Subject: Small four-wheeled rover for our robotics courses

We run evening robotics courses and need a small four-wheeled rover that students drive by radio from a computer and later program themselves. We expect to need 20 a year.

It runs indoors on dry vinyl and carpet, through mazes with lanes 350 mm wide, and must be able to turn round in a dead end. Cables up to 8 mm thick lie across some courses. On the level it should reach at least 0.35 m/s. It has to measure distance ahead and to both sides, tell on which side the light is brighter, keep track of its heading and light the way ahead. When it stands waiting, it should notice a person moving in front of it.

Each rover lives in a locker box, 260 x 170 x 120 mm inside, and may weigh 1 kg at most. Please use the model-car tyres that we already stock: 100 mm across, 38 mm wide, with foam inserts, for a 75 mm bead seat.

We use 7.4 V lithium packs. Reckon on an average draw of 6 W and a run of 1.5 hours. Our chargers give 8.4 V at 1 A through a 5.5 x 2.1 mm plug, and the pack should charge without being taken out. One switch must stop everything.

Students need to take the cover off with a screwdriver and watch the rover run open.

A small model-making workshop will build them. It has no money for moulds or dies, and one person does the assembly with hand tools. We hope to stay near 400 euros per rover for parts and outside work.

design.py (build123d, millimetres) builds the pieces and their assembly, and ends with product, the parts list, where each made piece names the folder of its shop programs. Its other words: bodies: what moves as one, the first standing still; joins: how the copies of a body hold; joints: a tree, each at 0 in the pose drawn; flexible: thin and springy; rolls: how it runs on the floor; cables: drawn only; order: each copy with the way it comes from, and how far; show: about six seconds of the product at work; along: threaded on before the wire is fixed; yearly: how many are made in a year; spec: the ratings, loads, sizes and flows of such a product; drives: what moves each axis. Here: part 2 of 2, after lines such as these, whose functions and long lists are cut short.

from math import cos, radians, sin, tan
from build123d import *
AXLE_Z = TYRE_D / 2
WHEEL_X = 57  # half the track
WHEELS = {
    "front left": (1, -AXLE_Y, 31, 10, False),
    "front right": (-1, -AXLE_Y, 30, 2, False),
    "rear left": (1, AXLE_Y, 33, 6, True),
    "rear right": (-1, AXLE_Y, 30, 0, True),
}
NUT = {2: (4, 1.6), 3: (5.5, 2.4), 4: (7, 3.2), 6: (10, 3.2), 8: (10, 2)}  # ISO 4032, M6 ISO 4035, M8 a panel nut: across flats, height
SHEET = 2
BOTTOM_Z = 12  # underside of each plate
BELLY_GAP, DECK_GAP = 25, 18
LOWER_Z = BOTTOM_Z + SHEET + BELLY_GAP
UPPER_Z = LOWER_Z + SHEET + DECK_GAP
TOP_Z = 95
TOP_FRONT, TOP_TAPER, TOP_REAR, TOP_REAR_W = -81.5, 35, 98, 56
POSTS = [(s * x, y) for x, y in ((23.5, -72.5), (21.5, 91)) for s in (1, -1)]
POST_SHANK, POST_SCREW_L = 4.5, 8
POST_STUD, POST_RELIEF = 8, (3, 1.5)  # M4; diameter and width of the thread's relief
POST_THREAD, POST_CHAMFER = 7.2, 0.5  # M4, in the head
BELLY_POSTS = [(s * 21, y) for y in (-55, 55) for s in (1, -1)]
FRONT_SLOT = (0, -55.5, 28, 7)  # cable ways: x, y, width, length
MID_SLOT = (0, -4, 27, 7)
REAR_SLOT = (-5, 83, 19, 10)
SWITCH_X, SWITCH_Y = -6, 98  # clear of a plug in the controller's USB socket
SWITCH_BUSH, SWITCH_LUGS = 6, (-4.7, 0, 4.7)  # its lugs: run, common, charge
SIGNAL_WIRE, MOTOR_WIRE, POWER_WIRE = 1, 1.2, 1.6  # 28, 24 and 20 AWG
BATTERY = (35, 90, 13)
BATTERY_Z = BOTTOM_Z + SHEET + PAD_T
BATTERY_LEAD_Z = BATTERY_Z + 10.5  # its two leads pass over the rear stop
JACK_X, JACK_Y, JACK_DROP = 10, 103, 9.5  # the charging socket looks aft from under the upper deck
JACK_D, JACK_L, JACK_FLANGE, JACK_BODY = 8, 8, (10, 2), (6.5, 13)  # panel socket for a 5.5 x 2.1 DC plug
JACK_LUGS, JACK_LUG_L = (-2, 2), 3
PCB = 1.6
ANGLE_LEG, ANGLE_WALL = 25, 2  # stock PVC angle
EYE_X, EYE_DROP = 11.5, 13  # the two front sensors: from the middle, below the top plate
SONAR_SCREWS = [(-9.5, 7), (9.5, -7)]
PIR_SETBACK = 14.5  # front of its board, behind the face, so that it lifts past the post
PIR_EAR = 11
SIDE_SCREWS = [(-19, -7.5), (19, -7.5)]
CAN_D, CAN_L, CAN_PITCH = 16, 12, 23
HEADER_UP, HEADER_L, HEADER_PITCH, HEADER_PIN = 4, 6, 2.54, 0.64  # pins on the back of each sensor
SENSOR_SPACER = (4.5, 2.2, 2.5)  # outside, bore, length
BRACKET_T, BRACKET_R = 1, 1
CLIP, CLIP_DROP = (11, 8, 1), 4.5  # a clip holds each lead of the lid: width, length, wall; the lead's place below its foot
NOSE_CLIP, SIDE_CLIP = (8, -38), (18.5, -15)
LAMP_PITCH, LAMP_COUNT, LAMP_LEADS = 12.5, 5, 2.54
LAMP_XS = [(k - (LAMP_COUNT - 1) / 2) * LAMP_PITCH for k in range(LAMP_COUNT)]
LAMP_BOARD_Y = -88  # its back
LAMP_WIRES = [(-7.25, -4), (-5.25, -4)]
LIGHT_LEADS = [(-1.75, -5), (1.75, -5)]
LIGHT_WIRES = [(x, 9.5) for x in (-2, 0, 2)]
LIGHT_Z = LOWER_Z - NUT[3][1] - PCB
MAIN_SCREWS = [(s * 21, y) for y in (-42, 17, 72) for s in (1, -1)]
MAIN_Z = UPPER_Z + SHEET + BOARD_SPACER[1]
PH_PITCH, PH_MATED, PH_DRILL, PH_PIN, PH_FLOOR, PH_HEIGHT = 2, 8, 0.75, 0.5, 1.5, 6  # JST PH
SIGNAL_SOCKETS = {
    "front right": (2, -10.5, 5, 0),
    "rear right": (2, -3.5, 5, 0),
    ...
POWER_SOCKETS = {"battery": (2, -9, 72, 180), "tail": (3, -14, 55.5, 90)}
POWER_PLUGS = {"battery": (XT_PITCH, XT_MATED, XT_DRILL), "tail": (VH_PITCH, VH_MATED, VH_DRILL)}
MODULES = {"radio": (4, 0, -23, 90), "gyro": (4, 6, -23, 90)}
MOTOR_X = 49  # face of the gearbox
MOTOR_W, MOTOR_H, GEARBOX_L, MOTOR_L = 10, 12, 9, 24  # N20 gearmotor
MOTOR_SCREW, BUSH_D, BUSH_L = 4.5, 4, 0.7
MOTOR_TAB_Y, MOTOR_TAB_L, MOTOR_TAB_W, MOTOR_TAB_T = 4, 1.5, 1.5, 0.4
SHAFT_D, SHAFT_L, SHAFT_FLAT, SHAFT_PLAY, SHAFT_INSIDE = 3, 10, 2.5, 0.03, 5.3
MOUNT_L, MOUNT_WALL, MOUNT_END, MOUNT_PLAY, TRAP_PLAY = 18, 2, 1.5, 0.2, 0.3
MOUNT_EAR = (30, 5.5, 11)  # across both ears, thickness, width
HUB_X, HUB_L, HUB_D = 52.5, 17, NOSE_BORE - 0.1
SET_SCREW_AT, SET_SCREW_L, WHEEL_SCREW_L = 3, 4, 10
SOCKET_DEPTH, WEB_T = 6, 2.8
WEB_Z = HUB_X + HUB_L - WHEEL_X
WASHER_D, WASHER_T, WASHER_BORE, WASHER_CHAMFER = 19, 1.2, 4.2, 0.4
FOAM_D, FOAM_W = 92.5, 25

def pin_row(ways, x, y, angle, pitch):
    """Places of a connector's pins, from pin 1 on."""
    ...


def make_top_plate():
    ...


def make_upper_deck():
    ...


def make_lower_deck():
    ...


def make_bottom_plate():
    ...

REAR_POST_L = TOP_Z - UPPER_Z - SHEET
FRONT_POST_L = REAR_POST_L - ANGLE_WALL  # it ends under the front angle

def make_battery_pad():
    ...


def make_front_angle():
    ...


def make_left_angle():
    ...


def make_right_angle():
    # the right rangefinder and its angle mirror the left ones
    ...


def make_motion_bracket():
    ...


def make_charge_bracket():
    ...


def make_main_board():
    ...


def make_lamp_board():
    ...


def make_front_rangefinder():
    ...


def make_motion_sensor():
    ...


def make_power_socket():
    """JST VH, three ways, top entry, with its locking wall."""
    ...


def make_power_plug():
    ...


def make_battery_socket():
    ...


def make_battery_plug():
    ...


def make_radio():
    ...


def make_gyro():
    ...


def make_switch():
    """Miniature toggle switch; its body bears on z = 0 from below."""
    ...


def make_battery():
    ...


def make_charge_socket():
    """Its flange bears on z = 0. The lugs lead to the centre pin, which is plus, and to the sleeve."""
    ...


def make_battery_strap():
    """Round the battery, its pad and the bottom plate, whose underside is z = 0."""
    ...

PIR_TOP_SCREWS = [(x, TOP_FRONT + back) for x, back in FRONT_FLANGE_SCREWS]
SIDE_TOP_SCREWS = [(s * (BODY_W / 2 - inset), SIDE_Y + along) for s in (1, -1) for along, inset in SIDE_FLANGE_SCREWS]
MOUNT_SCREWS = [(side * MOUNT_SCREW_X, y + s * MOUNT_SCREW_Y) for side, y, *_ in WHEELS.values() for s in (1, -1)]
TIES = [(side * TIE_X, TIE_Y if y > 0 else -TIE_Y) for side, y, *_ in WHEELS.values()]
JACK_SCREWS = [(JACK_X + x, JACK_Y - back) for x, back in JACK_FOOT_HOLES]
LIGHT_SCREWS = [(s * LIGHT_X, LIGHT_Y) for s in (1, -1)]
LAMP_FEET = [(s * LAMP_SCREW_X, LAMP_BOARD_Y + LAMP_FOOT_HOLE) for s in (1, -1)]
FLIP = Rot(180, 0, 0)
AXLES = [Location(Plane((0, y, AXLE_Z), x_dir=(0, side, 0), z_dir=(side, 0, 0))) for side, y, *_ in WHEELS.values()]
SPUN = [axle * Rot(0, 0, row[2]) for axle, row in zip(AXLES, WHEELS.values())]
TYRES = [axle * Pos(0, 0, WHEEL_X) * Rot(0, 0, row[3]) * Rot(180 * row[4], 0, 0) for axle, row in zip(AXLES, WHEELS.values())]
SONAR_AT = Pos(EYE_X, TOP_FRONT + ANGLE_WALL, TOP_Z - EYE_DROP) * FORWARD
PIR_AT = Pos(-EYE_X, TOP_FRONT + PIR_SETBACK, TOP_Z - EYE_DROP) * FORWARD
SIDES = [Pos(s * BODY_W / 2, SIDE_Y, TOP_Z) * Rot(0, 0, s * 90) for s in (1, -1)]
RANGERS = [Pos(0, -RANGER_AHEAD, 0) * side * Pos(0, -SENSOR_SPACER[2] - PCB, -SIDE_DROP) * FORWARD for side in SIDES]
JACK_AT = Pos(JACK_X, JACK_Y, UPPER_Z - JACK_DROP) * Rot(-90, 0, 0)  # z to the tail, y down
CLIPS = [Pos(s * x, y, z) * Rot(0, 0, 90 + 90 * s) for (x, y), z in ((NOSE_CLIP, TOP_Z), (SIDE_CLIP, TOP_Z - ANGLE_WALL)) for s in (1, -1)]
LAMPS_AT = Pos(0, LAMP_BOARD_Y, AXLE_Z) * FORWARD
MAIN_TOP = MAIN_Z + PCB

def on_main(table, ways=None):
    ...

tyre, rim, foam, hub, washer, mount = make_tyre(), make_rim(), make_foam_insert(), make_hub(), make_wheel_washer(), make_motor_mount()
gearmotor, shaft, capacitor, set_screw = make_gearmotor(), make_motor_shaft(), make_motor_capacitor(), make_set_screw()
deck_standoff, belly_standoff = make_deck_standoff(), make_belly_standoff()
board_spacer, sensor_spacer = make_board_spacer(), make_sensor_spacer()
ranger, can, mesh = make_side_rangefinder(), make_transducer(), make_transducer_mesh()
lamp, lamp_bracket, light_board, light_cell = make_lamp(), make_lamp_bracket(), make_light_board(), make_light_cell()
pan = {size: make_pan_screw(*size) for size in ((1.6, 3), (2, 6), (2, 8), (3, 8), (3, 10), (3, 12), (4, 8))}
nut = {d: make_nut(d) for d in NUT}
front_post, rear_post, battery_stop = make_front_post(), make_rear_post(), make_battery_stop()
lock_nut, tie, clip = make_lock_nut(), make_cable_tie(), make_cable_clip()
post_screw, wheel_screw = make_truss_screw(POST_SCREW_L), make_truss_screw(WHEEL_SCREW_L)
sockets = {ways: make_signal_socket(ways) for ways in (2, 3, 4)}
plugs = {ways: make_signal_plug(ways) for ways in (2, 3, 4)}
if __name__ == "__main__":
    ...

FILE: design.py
    battery_at, tail_at = on_main(POWER_SOCKETS)
    roof, under_roof = TOP_Z + SHEET, TOP_Z - ANGLE_WALL
    wheel_face = WHEEL_X + WEB_Z + WEB_T

    assembly = Compound(children=[
        Pos(0, 0, UPPER_Z) * make_upper_deck(),  # Upper deck-1
        Pos(0, 0, LOWER_Z) * make_lower_deck(),  # Lower deck-1
        Pos(0, 0, BOTTOM_Z) * make_bottom_plate(),  # Bottom plate-1
        Pos(0, 0, TOP_Z) * make_top_plate(),  # Top plate-1
        *[Pos(x, y, roof) * post_screw for x, y in POSTS],  # Post screw
        *[Pos(x, y, UPPER_Z + SHEET) * front_post for x, y in POSTS[:2]],  # Front post
        *[Pos(x, y, UPPER_Z + SHEET) * rear_post for x, y in POSTS[2:]],  # Rear post
        *[Pos(x, y, LOWER_Z + SHEET) * deck_standoff for x, y in POSTS],  # Deck standoff
        *[Pos(x, y, LOWER_Z) * FLIP * pan[4, 8] for x, y in POSTS],  # Screw M4x8
        *[Pos(x, y, BOTTOM_Z + SHEET) * belly_standoff for x, y in BELLY_POSTS],  # Belly standoff
        *[Pos(x, y, UPPER_Z + SHEET) * pan[3, 10] for x, y in MOUNT_SCREWS],  # Screw M3x10
        *[Pos(x, y, LOWER_Z + SHEET) * pan[3, 8] for x, y in BELLY_POSTS],  # Screw M3x8
        *[Pos(x, y, BOTTOM_Z) * FLIP * pan[3, 8] for x, y in BELLY_POSTS],  # Screw M3x8
        *[Pos(x, y, UPPER_Z - MOUNT_EAR[1] + NUT[3][1]) * FLIP * lock_nut for x, y in MOUNT_SCREWS],  # Lock nut
        *[Pos(x, y, UPPER_Z) * tie for x, y in TIES],  # Cable tie
        *[axle * Pos(0, 0, MOTOR_X) * mount for axle in AXLES],  # Motor mount
        *[axle * Pos(0, 0, MOTOR_X) * gearmotor for axle in AXLES],  # Gearmotor
        *[Pos(side * (MOTOR_X - MOTOR_L), y, AXLE_Z) * Rot(0, side * 90, 0) * Rot(0, 0, 90) * capacitor for side, y, *_ in WHEELS.values()],  # Motor capacitor
        *[axle * Pos(0, s * MOTOR_SCREW, MOTOR_X + MOUNT_END) * pan[1.6, 3] for axle in AXLES for s in (1, -1)],  # Screw M1.6x3
        *[spun * Pos(0, 0, MOTOR_X) * shaft for spun in SPUN],  # Motor shaft
        *[spun * Pos(0, 0, HUB_X) * hub for spun in SPUN],  # Hub
        *[spun * Pos(SHAFT_FLAT - SHAFT_D / 2 + SET_SCREW_L, 0, HUB_X + SET_SCREW_AT) * Rot(0, 90, 0) * set_screw for spun in SPUN],  # Set screw
        *[spun * Pos(0, 0, WHEEL_X) * rim for spun in SPUN],  # Rim
        *[spun * Pos(0, 0, WHEEL_X - FOAM_W / 2) * foam for spun in SPUN],  # Foam insert
        *[place * tyre for place in TYRES],  # Tyre
        *[spun * Pos(0, 0, wheel_face) * washer for spun in SPUN],  # Wheel washer
        *[spun * Pos(0, 0, wheel_face + WASHER_T) * wheel_screw for spun in SPUN],  # Wheel screw
        Pos(0, TOP_FRONT, TOP_Z) * Rot(-90, 0, 0) * make_front_angle(),  # Front angle-1
        SONAR_AT * make_front_rangefinder(),  # Front rangefinder-1
        *[SONAR_AT * Pos(x, z, ANGLE_WALL) * pan[2, 6] for x, z in SONAR_SCREWS],  # Screw M2x6
        *[SONAR_AT * Pos(x, z, -PCB) * FLIP * nut[2] for x, z in SONAR_SCREWS],  # Nut M2
        PIR_AT * make_motion_sensor(),  # Motion sensor-1
        Pos(-EYE_X, TOP_FRONT + PIR_SETBACK + PCB, under_roof) * Rot(0, 180, 0) * make_motion_bracket(),  # Motion bracket-1
        *[PIR_AT * Pos(s * PIR_EAR, 0, 0) * pan[2, 6] for s in (1, -1)],  # Screw M2x6
        *[PIR_AT * Pos(s * PIR_EAR, 0, -PCB - BRACKET_T) * FLIP * nut[2] for s in (1, -1)],  # Nut M2
        *[Pos(x, y, roof) * pan[2, 8] for x, y in PIR_TOP_SCREWS],  # Screw M2x8
        *[Pos(x, y, under_roof - BRACKET_T) * FLIP * nut[2] for x, y in PIR_TOP_SCREWS],  # Nut M2
        SIDES[0] * Rot(-90, 0, 0) * make_left_angle(),  # Left angle-1
        SIDES[1] * Rot(-90, 0, 0) * make_right_angle(),  # Right angle-1
        *[place * ranger for place in RANGERS],  # Side rangefinder
        *[place * Pos(s * CAN_PITCH / 2, 0, 0) * can for place in RANGERS for s in (1, -1)],  # Transducer
        *[place * Pos(s * CAN_PITCH / 2, 0, CAN_L - 1) * mesh for place in RANGERS for s in (1, -1)],  # Transducer mesh
        *[place * Pos(x, z, -PCB) * FLIP * sensor_spacer for place in RANGERS for x, z in SIDE_SCREWS],  # Sensor spacer
        *[place * Pos(x, z, 0) * pan[2, 8] for place in RANGERS for x, z in SIDE_SCREWS],  # Screw M2x8
        *[place * Pos(x, z, -PCB - SENSOR_SPACER[2] - ANGLE_WALL) * FLIP * nut[2] for place in RANGERS for x, z in SIDE_SCREWS],  # Nut M2
        *[Pos(x, y, roof) * pan[2, 6] for x, y in SIDE_TOP_SCREWS],  # Screw M2x6
        *[Pos(x, y, under_roof) * FLIP * nut[2] for x, y in SIDE_TOP_SCREWS],  # Nut M2
        *[place * clip for place in CLIPS],  # Cable clip
        LAMPS_AT * make_lamp_board(),  # Lamp board-1
        *[LAMPS_AT * Pos(x, 0, PCB) * lamp for x in LAMP_XS],  # Lamp
        *[Pos(x, LAMP_BOARD_Y, LOWER_Z + SHEET) * lamp_bracket for x, _ in LAMP_FEET],  # Lamp bracket
        *[LAMPS_AT * Pos(x, 0, PCB) * pan[2, 6] for x, _ in LAMP_FEET],  # Screw M2x6
        *[LAMPS_AT * Pos(x, 0, -BRACKET_T) * FLIP * nut[2] for x, _ in LAMP_FEET],  # Nut M2
        *[Pos(x, y, LOWER_Z) * FLIP * pan[2, 6] for x, y in LAMP_FEET],  # Screw M2x6
        *[Pos(x, y, LOWER_Z + SHEET + BRACKET_T) * nut[2] for x, y in LAMP_FEET],  # Nut M2
        *[Pos(x, y, LIGHT_Z) * light_board for x, y in LIGHT_SCREWS],  # Light board
        *[Pos(x, y + LIGHT_LEADS[0][1], LIGHT_Z + PCB) * light_cell for x, y in LIGHT_SCREWS],  # Light cell
        *[Pos(x, y, LOWER_Z + SHEET) * pan[3, 10] for x, y in LIGHT_SCREWS],  # Screw M3x10
        *[Pos(x, y, z) * FLIP * nut[3] for z in (LOWER_Z, LIGHT_Z) for x, y in LIGHT_SCREWS],  # Brass nut
        Pos(0, 0, MAIN_Z) * make_main_board(),  # Main board-1
        *[Pos(x, y, UPPER_Z + SHEET) * board_spacer for x, y in MAIN_SCREWS],  # Board spacer
        *[Pos(x, y, UPPER_Z) * FLIP * pan[3, 12] for x, y in MAIN_SCREWS],  # Screw M3x12
        *[Pos(x, y, MAIN_TOP) * nut[3] for x, y in MAIN_SCREWS],  # Nut M3
        *[place * sockets[2] for place in on_main(SIGNAL_SOCKETS, 2)],  # Socket PH2
        *[place * sockets[3] for place in on_main(SIGNAL_SOCKETS, 3)],  # Socket PH3
        *[place * sockets[4] for place in on_main(SIGNAL_SOCKETS, 4)],  # Socket PH4
        battery_at * make_battery_socket(),  # Socket XT30-1
        tail_at * make_power_socket(),  # Socket VH3-1
        *[place * plugs[2] for place in on_main(SIGNAL_SOCKETS, 2)],  # Plug PH2
        *[place * plugs[3] for place in on_main(SIGNAL_SOCKETS, 3)],  # Plug PH3
        *[place * plugs[4] for place in on_main(SIGNAL_SOCKETS, 4)],  # Plug PH4
        battery_at * make_battery_plug(),  # Plug XT30-1
        tail_at * make_power_plug(),  # Plug VH3-1
        on_main(MODULES)[0] * make_radio(),  # Radio-1
        on_main(MODULES)[1] * Rot(0, 0, 180) * make_gyro(),  # Gyro-1
        Pos(SWITCH_X, SWITCH_Y, UPPER_Z) * make_switch(),  # Main switch-1
        Pos(SWITCH_X, SWITCH_Y, UPPER_Z + SHEET) * nut[6],  # Switch nut-1
        Pos(JACK_X, JACK_Y, UPPER_Z) * FLIP * make_charge_bracket(),  # Charge bracket-1
        JACK_AT * make_charge_socket(),  # Charge socket-1
        JACK_AT * Pos(0, 0, -BRACKET_T) * FLIP * nut[8],  # Charge nut-1
        *[Pos(x, y, UPPER_Z + SHEET) * pan[2, 6] for x, y in JACK_SCREWS],  # Screw M2x6
        *[Pos(x, y, UPPER_Z - BRACKET_T) * FLIP * nut[2] for x, y in JACK_SCREWS],  # Nut M2
        Pos(0, 0, BOTTOM_Z + SHEET) * make_battery_pad(),  # Battery pad-1
        Pos(0, 0, BATTERY_Z) * make_battery(),  # Battery-1
        *[Rot(0, 0, turn) * Pos(0, BATTERY[1] / 2, BOTTOM_Z + SHEET) * battery_stop for turn in (180, 0)],  # Battery stop
        Pos(0, 0, BOTTOM_Z) * make_battery_strap(),  # Battery strap-1
    ])


# ================================================================ wiring
# Each lead of the lid runs from its clip in a long fold, so that the lid lifts 100 mm, or stands on the tyres of one side, while its plugs are pulled.
NOSE_FOLD_Y, SIDE_FOLD_Y, FOLD_H = 30, -54, 7.3
TAIL_LANE, TAIL_PITCH = -2.4, 1.8  # the tail's three wires pass between the battery's plug and a USB plug
COLOURS = {2: ("red", "black"), 3: ("red", "yellow", "black"), 4: ("red", "yellow", "white", "black")}


def wire(d, colour, *corners):
    """A wire along straight runs, with a bend of 3.6 diameters' radius at each corner."""
    points = [Vector(c) for c in corners]
    ways = [(b - a).normalized() for a, b in zip(points, points[1:])]
    through = [(points[0], ways[0])]
    for corner, before, after in zip(points[1:], ways, ways[1:]):
        reach = max(3.6 * d * tan(radians(before.get_angle(after)) / 2), 1)
        through += [(corner - before * reach, before), (corner + after * reach, after)]
    through.append((points[-1], ways[-1]))
    return {"d": d, "finish": f"{colour} plastic", "through": [["chassis", list(p), list(way)] for p, way in through]}


def pins(name):
    """Where the wires leave a plug on the main board, with their colours."""
    row = {**SIGNAL_SOCKETS, **POWER_SOCKETS}[name]
    pitch, height, _ = POWER_PLUGS.get(name, (PH_PITCH, PH_MATED, PH_DRILL))
    colours = COLOURS[row[0]][::-1 if name in POWER_SOCKETS else 1]
    return [(colour, x, y, MAIN_TOP + height) for colour, (x, y) in zip(colours, pin_row(*row, pitch))]


def over(x, y, z, slot_y, rise=6):
    """The arch from a slot in the deck down into a plug."""
    return (x, slot_y, z + rise), (x, y, z + rise), (x, y, z)


def fold(x, y, z, level, fold_y):
    """From a clip at that level, round the fold and down into a plug."""
    return (x, fold_y, level), (x, fold_y, level - FOLD_H), (x, y, level - FOLD_H), (x, y, z)


def header(place, ways):
    """The tips of a sensor's pins, from pin 1 on."""
    return [(place * Pos(x, y, -PCB - HEADER_L)).position for x, y in pin_row(ways, 0, HEADER_UP, 0, HEADER_PITCH)]


def harness():
    wires = []
    for (name, (side, axle, *_)), (tie_x, tie_y) in zip(WHEELS.items(), TIES):
        away, tied, riser = 1 if axle > 0 else -1, UPPER_Z - MOTOR_WIRE / 2, MID_SLOT[1] - 0.5
        for (colour, x, y, z), s in zip(pins(name), (1, -1)):
            level, lane = AXLE_Z + s * MOTOR_TAB_Y, tie_x - s * 0.7
            wires.append(wire(MOTOR_WIRE, colour, (side * (MOTOR_X - MOTOR_L - MOTOR_TAB_L), axle, level), (lane, axle, level), (lane, axle - away * 9, level),
                              (lane, tie_y + away * 7, tied), (lane, tie_y - away * 6, tied), (x, riser + away * 9, AXLE_Z + 3), (x, riser, AXLE_Z + 3),
                              *over(x, y, z, riser)))
    for (colour, x, y, z), (pad_x, pad_z) in zip(pins("lamps"), LAMP_WIRES):
        level = AXLE_Z + pad_z
        wires.append(wire(SIGNAL_WIRE, colour, (pad_x, LAMP_BOARD_Y, level), (pad_x, LAMP_BOARD_Y + 8, level), (x, FRONT_SLOT[1] - 10, level),
                          (x, FRONT_SLOT[1], level), *over(x, y, z, FRONT_SLOT[1])))
    for name, (board_x, board_y) in zip(("left light", "right light"), LIGHT_SCREWS):
        for (colour, x, y, z), (pad_x, pad_y) in zip(pins(name), LIGHT_WIRES):
            lane, level, low = board_x + pad_x, LIGHT_Z + PCB + SIGNAL_WIRE / 2, LIGHT_Z - 2
            wires.append(wire(SIGNAL_WIRE, colour, (lane, board_y + pad_y, level), (lane, board_y + pad_y + 4, level), (lane, board_y + 21, low),
                              (x, FRONT_SLOT[1] - 8, low), (x, FRONT_SLOT[1], low), *over(x, y, z, FRONT_SLOT[1])))
    for name, place in (("motion", PIR_AT), ("front range", SONAR_AT)):
        for (colour, x, y, z), tip in zip(pins(name), header(place, 3)):
            level = TOP_Z - CLIP_DROP
            wires.append(wire(SIGNAL_WIRE, colour, tip, tip + Vector(0, 4, 0), (x, NOSE_CLIP[1] - CLIP[1], level), *fold(x, y, z, level, NOSE_FOLD_Y)))
    for name, place in zip(("left range", "right range"), RANGERS):
        for (colour, x, y, z), tip in zip(pins(name), header(place, 4)):
            level = TOP_Z - ANGLE_WALL - CLIP_DROP
            wires.append(wire(SIGNAL_WIRE, colour, tip, (x, tip.Y, level), *fold(x, y, z, level, SIDE_FOLD_Y)))
    for colour, x, y, z in pins("battery"):
        riser = y + 12
        wires.append(wire(POWER_WIRE, colour, (x, BATTERY[1] / 2, BATTERY_LEAD_Z), (x, riser, BATTERY_LEAD_Z), *over(x, y, z, riser)))
    run, common, charge = [Vector(SWITCH_X + lug, SWITCH_Y - 1, UPPER_Z - 13) for lug in SWITCH_LUGS]
    sleeve, centre = [(JACK_AT * Pos(-0.2, lug, 1 - JACK_BODY[1] - JACK_LUG_L)).position for lug in JACK_LUGS]
    for k, ((colour, x, y, z), end) in enumerate(zip(reversed(pins("tail")), (run, common, sleeve))):
        lane, riser, top = TAIL_LANE + k * TAIL_PITCH, REAR_SLOT[1] + 3, z + 6
        wires.append(wire(POWER_WIRE, colour, end, (lane, riser, end.Z), (lane, riser, top), (lane, y, top), (x, y, top), (x, y, z)))
    wires.append(wire(POWER_WIRE, "orange", charge, (charge.X + 3, centre.Y, centre.Z), centre))
    return wires


# ================================================================ product
def copies(name, first, last=None):
    return [f"{name}-{k}" for k in range(first, (last or first) + 1)]


def put(names, way=None, travel=None, **more):
    step = {"put": [names] if isinstance(names, str) else names, **more}
    return {**step, "from": list(way), "travel": travel} if way else step


UP, DOWN, AHEAD, BEHIND = (0, 0, 1), (0, 0, -1), (0, -1, 0), (0, 1, 0)
SOCKET_COUNTS = {"PH2": 5, "PH3": 4, "PH4": 2, "XT30": 1, "VH3": 1}
ALL_SOCKETS = [c for kind, n in SOCKET_COUNTS.items() for c in copies(f"Socket {kind}", 1, n)]
ALL_PLUGS = [c.replace("Socket", "Plug") for c in ALL_SOCKETS]
WHEEL_PIECES = ("Motor shaft", "Hub", "Set screw", "Rim", "Foam insert", "Tyre", "Wheel washer", "Wheel screw")
NUMBERED = list(enumerate(WHEELS, 1))


def plugs_of(*names):
    """The plugs that serve these devices."""
    kinds = {**{name: f"PH{row[0]}" for name, row in SIGNAL_SOCKETS.items()}, "battery": "XT30", "tail": "VH3"}
    return [f"Plug {kinds[name]}-{[n for n in kinds if kinds[n] == kinds[name]].index(name) + 1}" for name in names]


def motor_steps(k, side):
    return [
        {"group": f"drive {k}", "steps": [
            put(f"Motor mount-{k}"),
            put([f"Gearmotor-{k}", f"Motor shaft-{k}"], (-side, 0, 0), 32),
            put(copies("Screw M1.6x3", 2 * k - 1, 2 * k), (side, 0, 0), 18),
            put(f"Motor capacitor-{k}", (-side, 0, 0), 8),
            put(copies("Lock nut", 2 * k - 1, 2 * k), DOWN, 15)]},
        put(f"@drive {k}", DOWN, 25),
        put(copies("Screw M3x10", 2 * k - 1, 2 * k), UP, 14),
        put(f"Cable tie-{k}", in_place="threaded")]


def side_steps(k, side):
    out, inward, pair = (side, 0, 0), (-side, 0, 0), (2 * k - 1, 2 * k)
    return [
        # the screws go first, and carry the spacers and the angle until the nuts are on
        {"group": f"side {k}", "steps": [
            put([f"Side rangefinder-{k}", *copies("Transducer", *pair), *copies("Transducer mesh", *pair)]),
            put(copies("Screw M2x8", 2 * k + 1, 2 * k + 2), out, 22),
            put(copies("Sensor spacer", *pair), inward, 8),
            put("Left angle-1" if side > 0 else "Right angle-1", inward, 15),
            put(copies("Nut M2", 2 * k + 5, 2 * k + 6), inward, 25),
            put(f"Cable clip-{k + 2}", DOWN, 25)]},
        put(copies("Screw M2x6", 2 * k + 3, 2 * k + 4), UP, 10),
        put(f"@side {k}", DOWN, 30),
        put(copies("Nut M2", 2 * k + 9, 2 * k + 10), DOWN, 30)]


def wheel_steps(k, side):
    out = (side, 0, 0)
    radial = (SPUN[k - 1] * Pos(1, 0, 0)).position - SPUN[k - 1].position
    return [
        put(f"Hub-{k}", out, 14),
        put(f"Set screw-{k}", radial, 10),
        {"group": f"wheel {k}", "steps": [put(f"Rim-{k}"), put([f"Tyre-{k}", f"Foam insert-{k}"], out, 45)]},
        put(f"@wheel {k}", out, 40),
        put(f"Wheel washer-{k}", out, 10),
        put(f"Wheel screw-{k}", out, 16)]


def made(folder, material, finish):
    return {"folder": folder, "material": material, "finish": finish}


def tapped(d, pitch, start, end, male=False):
    return {"male": male, "d": d, "pitch": pitch, "from": list(start), "to": list(end)}


def post(folder, length):
    threads = [tapped(4, 0.7, (0, 0, -POST_RELIEF[1]), (0, 0, -POST_STUD), male=True), tapped(4, 0.7, (0, 0, length), (0, 0, length - POST_THREAD))]
    return {**made(folder, "free-cutting steel 11SMnPb30", "zinc steel"), "threads": threads}


WHITE = "white plastic"
TYRE = "model-car tyre 100 x 38 for a 75 mm bead seat, with its foam insert"
GEARMOTOR = "N20 micro gear motor 6 V, 380:1 spur gearbox, 84 rpm at 70 mA, 0.54 N m at 1.6 A stall"
RANGEFINDER = "twin-transducer ultrasonic rangefinder module 43 x 20, four pins, 5 V 4 mA"

product = {
    "name": "Discovery Rover",
    "yearly": 20,
    "pieces": {
        "Top plate": made("top_plate", "acrylic", WHITE),
        "Upper deck": made("upper_deck", "polycarbonate", WHITE),
        "Lower deck": made("lower_deck", "acrylic", WHITE),
        "Bottom plate": made("bottom_plate", "acrylic", WHITE),
        "Front angle": made("front_angle", "PVC", WHITE),
        "Left angle": made("left_angle", "PVC", WHITE),
        "Right angle": made("right_angle", "PVC", WHITE),
        "Motion bracket": made("motion_bracket", "aluminium 5052-H32", "aluminium"),
        "Lamp bracket": made("lamp_bracket", "aluminium 5052-H32", "aluminium"),
        "Charge bracket": made("charge_bracket", "aluminium 5052-H32", "aluminium"),
        "Front post": post("front_post", FRONT_POST_L),
        "Rear post": post("rear_post", REAR_POST_L),
        "Deck standoff": {**made("deck_standoff", "brass C360", "brass"), "threads": [tapped(4, 0.7, (0, 0, DECK_GAP), (0, 0, 0))]},
        "Belly standoff": made("belly_standoff", "brass C360", "brass"),
        "Board spacer": made("board_spacer", "brass C360", "brass"),
        "Sensor spacer": made("sensor_spacer", "acetal (POM)", WHITE),
        "Motor mount": made("motor_mount", "PA12", WHITE),
        "Hub": made("hub", "aluminium 6061-T6", "aluminium"),
        "Rim": made("rim", "PA12", WHITE),
        "Wheel washer": made("wheel_washer", "brass C360", "brass"),
        "Battery pad": made("battery_pad", "foam", "black foam"),
        "Battery stop": made("battery_stop", "foam", "black foam"),
        "Main board": made("main_board", "FR4", "#1d6b3a plastic"),
        "Lamp board": made("lamp_board", "FR4", "#c9b29a plastic"),
        "Light board": made("light_board", "FR4", "#8a4a26 plastic"),
        "Tyre": {"bought": TYRE, "material": "rubber NR", "finish": "black rubber", "grams": 48},
        "Foam insert": {"bought": TYRE, "material": "foam", "finish": "grey foam", "grams": 9},
        "Gearmotor": {"bought": GEARMOTOR, "material": "steel", "finish": "zinc steel", "grams": 9,
                      "threads": [tapped(1.6, 0.35, (0, s * MOTOR_SCREW, 0), (0, s * MOTOR_SCREW, -1.5)) for s in (1, -1)]},
        "Motor shaft": {"bought": GEARMOTOR, "material": "steel", "finish": "steel", "grams": 1},
        "Motor capacitor": {"bought": "ceramic capacitor 100 nF 50 V, radial leads", "finish": "#d9a441 plastic", "grams": 0.1},
        "Front rangefinder": {"bought": "single-transducer ultrasonic rangefinder module, three pins, 5 V 3 mA", "finish": "black plastic", "grams": 4.3},
        "Motion sensor": {"bought": "PIR motion sensor module 5 V 9 mA with black lens", "finish": "black plastic", "grams": 4},
        "Side rangefinder": {"bought": RANGEFINDER, "finish": "#3f8a52 plastic", "grams": 4},
        "Transducer": {"bought": RANGEFINDER, "finish": "aluminium", "grams": 2},
        "Transducer mesh": {"bought": RANGEFINDER, "finish": "blackened steel", "grams": 0.1},
        "Lamp": {"bought": "LED 5", "finish": "clear"},
        "Light cell": {"bought": "GL5528 photoresistor 5 mm", "finish": "#b5633a plastic", "grams": 0.2},
        "Radio": {"bought": "2.4 GHz serial radio module 5 V 40 mA with printed aerial", "finish": "#1f4f9c plastic", "grams": 3},
        "Gyro": {"bought": "I2C gyro module, four pins, 5 V 4 mA", "finish": "#1f4f9c plastic", "grams": 2},
        "Main switch": {"bought": "miniature changeover toggle switch MTS-102, 6 A", "finish": "chrome", "grams": 4,
                        "threads": [tapped(SWITCH_BUSH, 0.75, (0, 0, 0), (0, 0, 8), male=True)]},
        "Switch nut": {"bought": "ISO4035 M6x0.75"},
        "Battery": {"bought": "lithium polymer battery pack 2S 7.4 V 1500 mAh, two leads, with balancing protection board and thermistor inside",
                    "finish": "#27406e plastic", "grams": 88},
        "Charge socket": {"bought": "DC panel socket 5.5 x 2.1, M8 x 1, 5 A", "finish": "chrome", "grams": 3,
                          "threads": [tapped(JACK_D, 1, (0, 0, 0), (0, 0, -JACK_L), male=True)]},
        "Charge nut": {"bought": "panel nut M8 x 1, 10 across flats", "material": "brass", "finish": "chrome", "grams": 0.6,
                       "threads": [tapped(JACK_D, 1, (0, 0, 0), (0, 0, NUT[8][1]))]},
        "Cable clip": {"bought": "self-adhesive flat-cable clip 11 x 8", "material": "PA6", "finish": WHITE, "grams": 0.3},
        "Cable tie": {"bought": "cable tie 2.5 x 100, cut short", "material": "PA6", "finish": "black plastic", "grams": 0.1},
        "Battery strap": {"bought": "hook-and-loop strap 20 x 150", "material": "fabric", "finish": "black fabric", "grams": 2, "flexible": True},
        **{f"Socket PH{n}": {"bought": f"JST PH socket B{n}B-PH-K, 2 A", "material": "PA6", "finish": "#eee8d5 plastic", "grams": 0.1 * n} for n in (2, 3, 4)},
        **{f"Plug PH{n}": {"bought": f"JST PH plug PHR-{n} with crimp contacts, 2 A", "material": "PA6", "finish": WHITE, "grams": 0.1 * n} for n in (2, 3, 4)},
        "Socket VH3": {"bought": "JST VH socket B3P-VH, 10 A", "material": "PA6", "finish": "#eee8d5 plastic", "grams": 0.9},
        "Plug VH3": {"bought": "JST VH plug VHR-3N with crimp contacts, 10 A", "material": "PA6", "finish": WHITE, "grams": 1.3},
        "Socket XT30": {"bought": "AMASS XT30UPB-M board socket, 15 A", "material": "PA6", "finish": "#e0b020 plastic", "grams": 0.9},
        "Plug XT30": {"bought": "AMASS XT30U-F plug on the pack's leads, 15 A", "material": "PA6", "finish": "#e0b020 plastic", "grams": 0.9},
        "Post screw": {"bought": f"truss head screw M4 x {POST_SCREW_L} (JIS B 1111)", "material": "steel", "finish": "zinc steel", "grams": 1.4,
                       "threads": [tapped(4, 0.7, (0, 0, 0), (0, 0, -POST_SCREW_L), male=True)]},
        "Wheel screw": {"bought": f"truss head screw M4 x {WHEEL_SCREW_L} (JIS B 1111), yellow zinc", "material": "steel", "finish": "brass", "grams": 1.6,
                        "threads": [tapped(4, 0.7, (0, 0, 0), (0, 0, -WHEEL_SCREW_L), male=True)]},
        **{f"Screw {size}": {"bought": f"ISO7045 {size}"} for size in ("M1.6x3", "M2x6", "M2x8", "M3x8", "M3x10", "M3x12", "M4x8")},
        **{f"Nut {size}": {"bought": f"ISO4032 {size}"} for size in ("M2", "M3")},
        "Lock nut": {"bought": "ISO10511 M3"},
        "Brass nut": {"bought": "ISO4032 M3", "material": "brass", "finish": "brass"},
        "Set screw": {"bought": "ISO4026 M3x4"},
    },
    "bodies": {"chassis": [], **{f"{name} wheel": [f"{piece}-{k}" for piece in WHEEL_PIECES] for k, name in NUMBERED}},
    # Threads without a lock nut, but for the lid's four screws, get a thread locker that is safe on acrylic and polycarbonate; it is not listed
    "joins": [
        *[[f"Tyre-{k}", f"Rim-{k}", "glue"] for k, _ in NUMBERED],
        *[[f"Motor capacitor-{k}", f"Gearmotor-{k}", "solder"] for k, _ in NUMBERED],
        *[[c, "Main board-1", "solder"] for c in [*ALL_SOCKETS, "Radio-1", "Gyro-1"]],
        # the plugs hold by their sprung contacts, the VH one by a latch too, and all come out by hand
        *[[plug, socket, "press"] for plug, socket in zip(ALL_PLUGS, ALL_SOCKETS)],
        *[[f"Transducer-{k}", f"Side rangefinder-{(k + 1) // 2}", "solder"] for k in range(1, 5)],
        *[[f"Transducer mesh-{k}", f"Transducer-{k}", "glue"] for k in range(1, 5)],
        *[[c, "Lamp board-1", "solder"] for c in copies("Lamp", 1, LAMP_COUNT)],
        *[[f"Light cell-{k}", f"Light board-{k}", "solder"] for k in (1, 2)],
        *[[f"Cable tie-{k}", "Upper deck-1", "tie"] for k, _ in NUMBERED],
        *[[c, host, "glue"] for c, host in zip(copies("Cable clip", 1, 4), ("Top plate-1", "Top plate-1", "Left angle-1", "Right angle-1"))],
        *[[c, "Bottom plate-1", "glue"] for c in ("Battery pad-1", *copies("Battery stop", 1, 2))],
        ["Battery strap-1", "Battery-1", "tie"],
        ["Battery strap-1", "Bottom plate-1", "tie"],
    ],
    "joints": [{"name": name, "type": "hinge", "on": "chassis", "moves": f"{name} wheel", "at": [side * WHEEL_X, y, AXLE_Z], "axis": [1, 0, 0]}
               for name, (side, y, *_) in WHEELS.items()],
    # The bridges pulse the motors to a mean 6 V. Rated is the torque at 0.35 A; peak is the torque at the bridges' limit of 0.8 A, which the gearbox bears.
    "drives": [{"joint": name, "by": [f"Gearmotor-{k}", f"Motor shaft-{k}"], "rated": 0.1, "peak": 0.25, "speed": 500, "brake": False} for k, name in NUMBERED],
    "rolls": {"along": list(AHEAD), "wheels": [[name, f"Tyre-{k}"] for k, name in NUMBERED]},
    # Rails:
    #   battery 7.4 V (8.4 V full), 3.5 A at most: pack -> XT30 plug J1 -> 5 A slow fuse F1 in a clip -> VH plug J2 -> main switch, 20 AWG
    #   VM 7.4 V, with the switch at "run": right driver U1 and left driver U2, 1.6 A each at most; diode D1 and regulator U3
    #   5 V, 0.25 A, from U3: controller A1, radio, gyro, sensors and lamps; the 5 V line from the USB socket to A1 is cut,
    #   and D1 keeps USB power off VM should a spare controller be fitted uncut
    #   the switch is the stop: its other position cuts VM and joins the fused pack to the charging socket, for an 8.4 V 1 A lithium charger;
    #   the pack's own board balances its cells and reads its thermistor
    # Loads:
    #   right motors by J3 and J4, left motors by J5 and J6: 24 AWG pairs through the middle slot; each has a bridge of its own, which
    #   limits it to 0.8 A, and a resettable fuse (F2 to F5), which holds 0.35 A and trips when its wheel stays jammed
    #   lamps on transistor Q1 by J7; light cells on inputs A0 and A1 by J8 and J9: 28 AWG through the front slot
    #   motion sensor on D2 by J10; front rangefinder on A2 by J11; side rangefinders on D4/D7 and D8/D12 by J12 and J13: 28 AWG
    #   radio on D5 and D6, so that USB has D0 and D1 to itself; gyro on A4 and A5
    #   no brakes, encoders or fans: the bridges brake by shorting the windings, and sleep during reset
    # Each lead is soldered and sleeved at its device; the sleeves are left out
    "cables": harness(),
    "order": [
        put("Lower deck-1"),
        put(copies("Belly standoff", 1, 4), DOWN, 10),
        put(copies("Screw M3x8", 1, 4), UP, 12),
        put(copies("Screw M3x10", 9, 10), UP, 14),
        put(copies("Brass nut", 1, 2), DOWN, 12),
        *[step for k in (1, 2) for step in (
            {"group": f"light {k}", "steps": [put(f"Light board-{k}"), put(f"Light cell-{k}", UP, 8)]},
            put(f"@light {k}", DOWN, 12))],
        put(copies("Brass nut", 3, 4), DOWN, 10),
        put(copies("Lamp bracket", 1, 2), UP, 15),
        put(copies("Screw M2x6", 11, 12), DOWN, 12),
        put(copies("Nut M2", 17, 18), UP, 15),
        {"group": "lamps", "steps": [put("Lamp board-1"), put(copies("Lamp", 1, LAMP_COUNT), AHEAD, 10)]},
        put("@lamps", UP, 20),
        put(copies("Screw M2x6", 9, 10), AHEAD, 20),
        put(copies("Nut M2", 15, 16), BEHIND, 10),
        put(copies("Deck standoff", 1, 4), UP, 20),
        put(copies("Screw M4x8", 1, 4), DOWN, 30),
        {"group": "drive deck", "steps": [
            put("Upper deck-1"),
            put(copies("Screw M3x12", 1, 6), DOWN, 16),
            put(copies("Board spacer", 1, 6), UP, 14),
            *[step for k, name in NUMBERED for step in motor_steps(k, WHEELS[name][0])],
            put("Main switch-1", DOWN, 25),
            put("Switch nut-1", UP, 20),
            put(copies("Screw M2x6", 13, 14), UP, 10),
            put("Charge bracket-1", DOWN, 20),
            put(copies("Nut M2", 19, 20), DOWN, 20),
            put("Charge socket-1", BEHIND, 20),
            put("Charge nut-1", AHEAD, 16),
            {"group": "controller", "steps": [put("Main board-1"), put([*ALL_SOCKETS, "Radio-1", "Gyro-1"], UP, 10)]},
            put("@controller", UP, 25),
            put(copies("Nut M3", 1, 6), UP, 25),
            put(plugs_of(*WHEELS, "tail"), UP, 15)]},
        put("@drive deck", UP, 30),
        put([*copies("Front post", 1, 2), *copies("Rear post", 1, 2)], UP, 20),
        # each plug is threaded up through the decks' slots on its lead; only its last push is listed
        put(plugs_of("lamps", "left light", "right light"), UP, 15),
        {"group": "belly", "steps": [
            put("Bottom plate-1"),
            put("Battery pad-1", UP, 10),
            put(copies("Battery stop", 1, 2), UP, 15),
            put("Battery-1", UP, 20),
            put("Battery strap-1", in_place="threaded")]},
        put("@belly", DOWN, 30),
        put(copies("Screw M3x8", 5, 8), DOWN, 12),
        put(plugs_of("battery"), UP, 15),
        {"group": "lid", "steps": [
            put("Top plate-1"),
            *side_steps(1, 1),
            *side_steps(2, -1),
            {"group": "nose", "steps": [
                put("Front angle-1"),
                put("Front rangefinder-1", BEHIND, 40),
                put(copies("Screw M2x6", 1, 2), AHEAD, 20),
                put(copies("Nut M2", 1, 2), BEHIND, 25),
                {"group": "motion", "steps": [
                    put("Motion bracket-1"),
                    put("Motion sensor-1", AHEAD, 15),
                    put(copies("Screw M2x6", 3, 4), AHEAD, 25),
                    put(copies("Nut M2", 3, 4), BEHIND, 15)]},
                put("@motion", BEHIND, 30)]},
            put(copies("Screw M2x8", 1, 2), UP, 12),
            put("@nose", DOWN, 30),
            put(copies("Nut M2", 5, 6), DOWN, 30),
            put(copies("Cable clip", 1, 2), DOWN, 25)]},
        put(plugs_of("motion", "front range", "left range", "right range"), UP, 15),
        put("@lid", UP, 45),
        put(copies("Post screw", 1, 4), UP, 12),
        *[step for k, name in NUMBERED for step in wheel_steps(k, WHEELS[name][0])],
    ],
    "show": [
        {"light": True, "seconds": 0.5},
        {"move": {"roll": 400}, "seconds": 2.2},
        {"move": {"roll": 250}, "seconds": 1},
        {"move": {"roll": 320}, "seconds": 0.6},
        {"move": {"roll": 0}, "seconds": 1.8},
    ],
    "spec": {"size": [152, 227, 100], "grams": 840, "volts": 7.4, "watts": 6, "run_hours": 1.5},
}
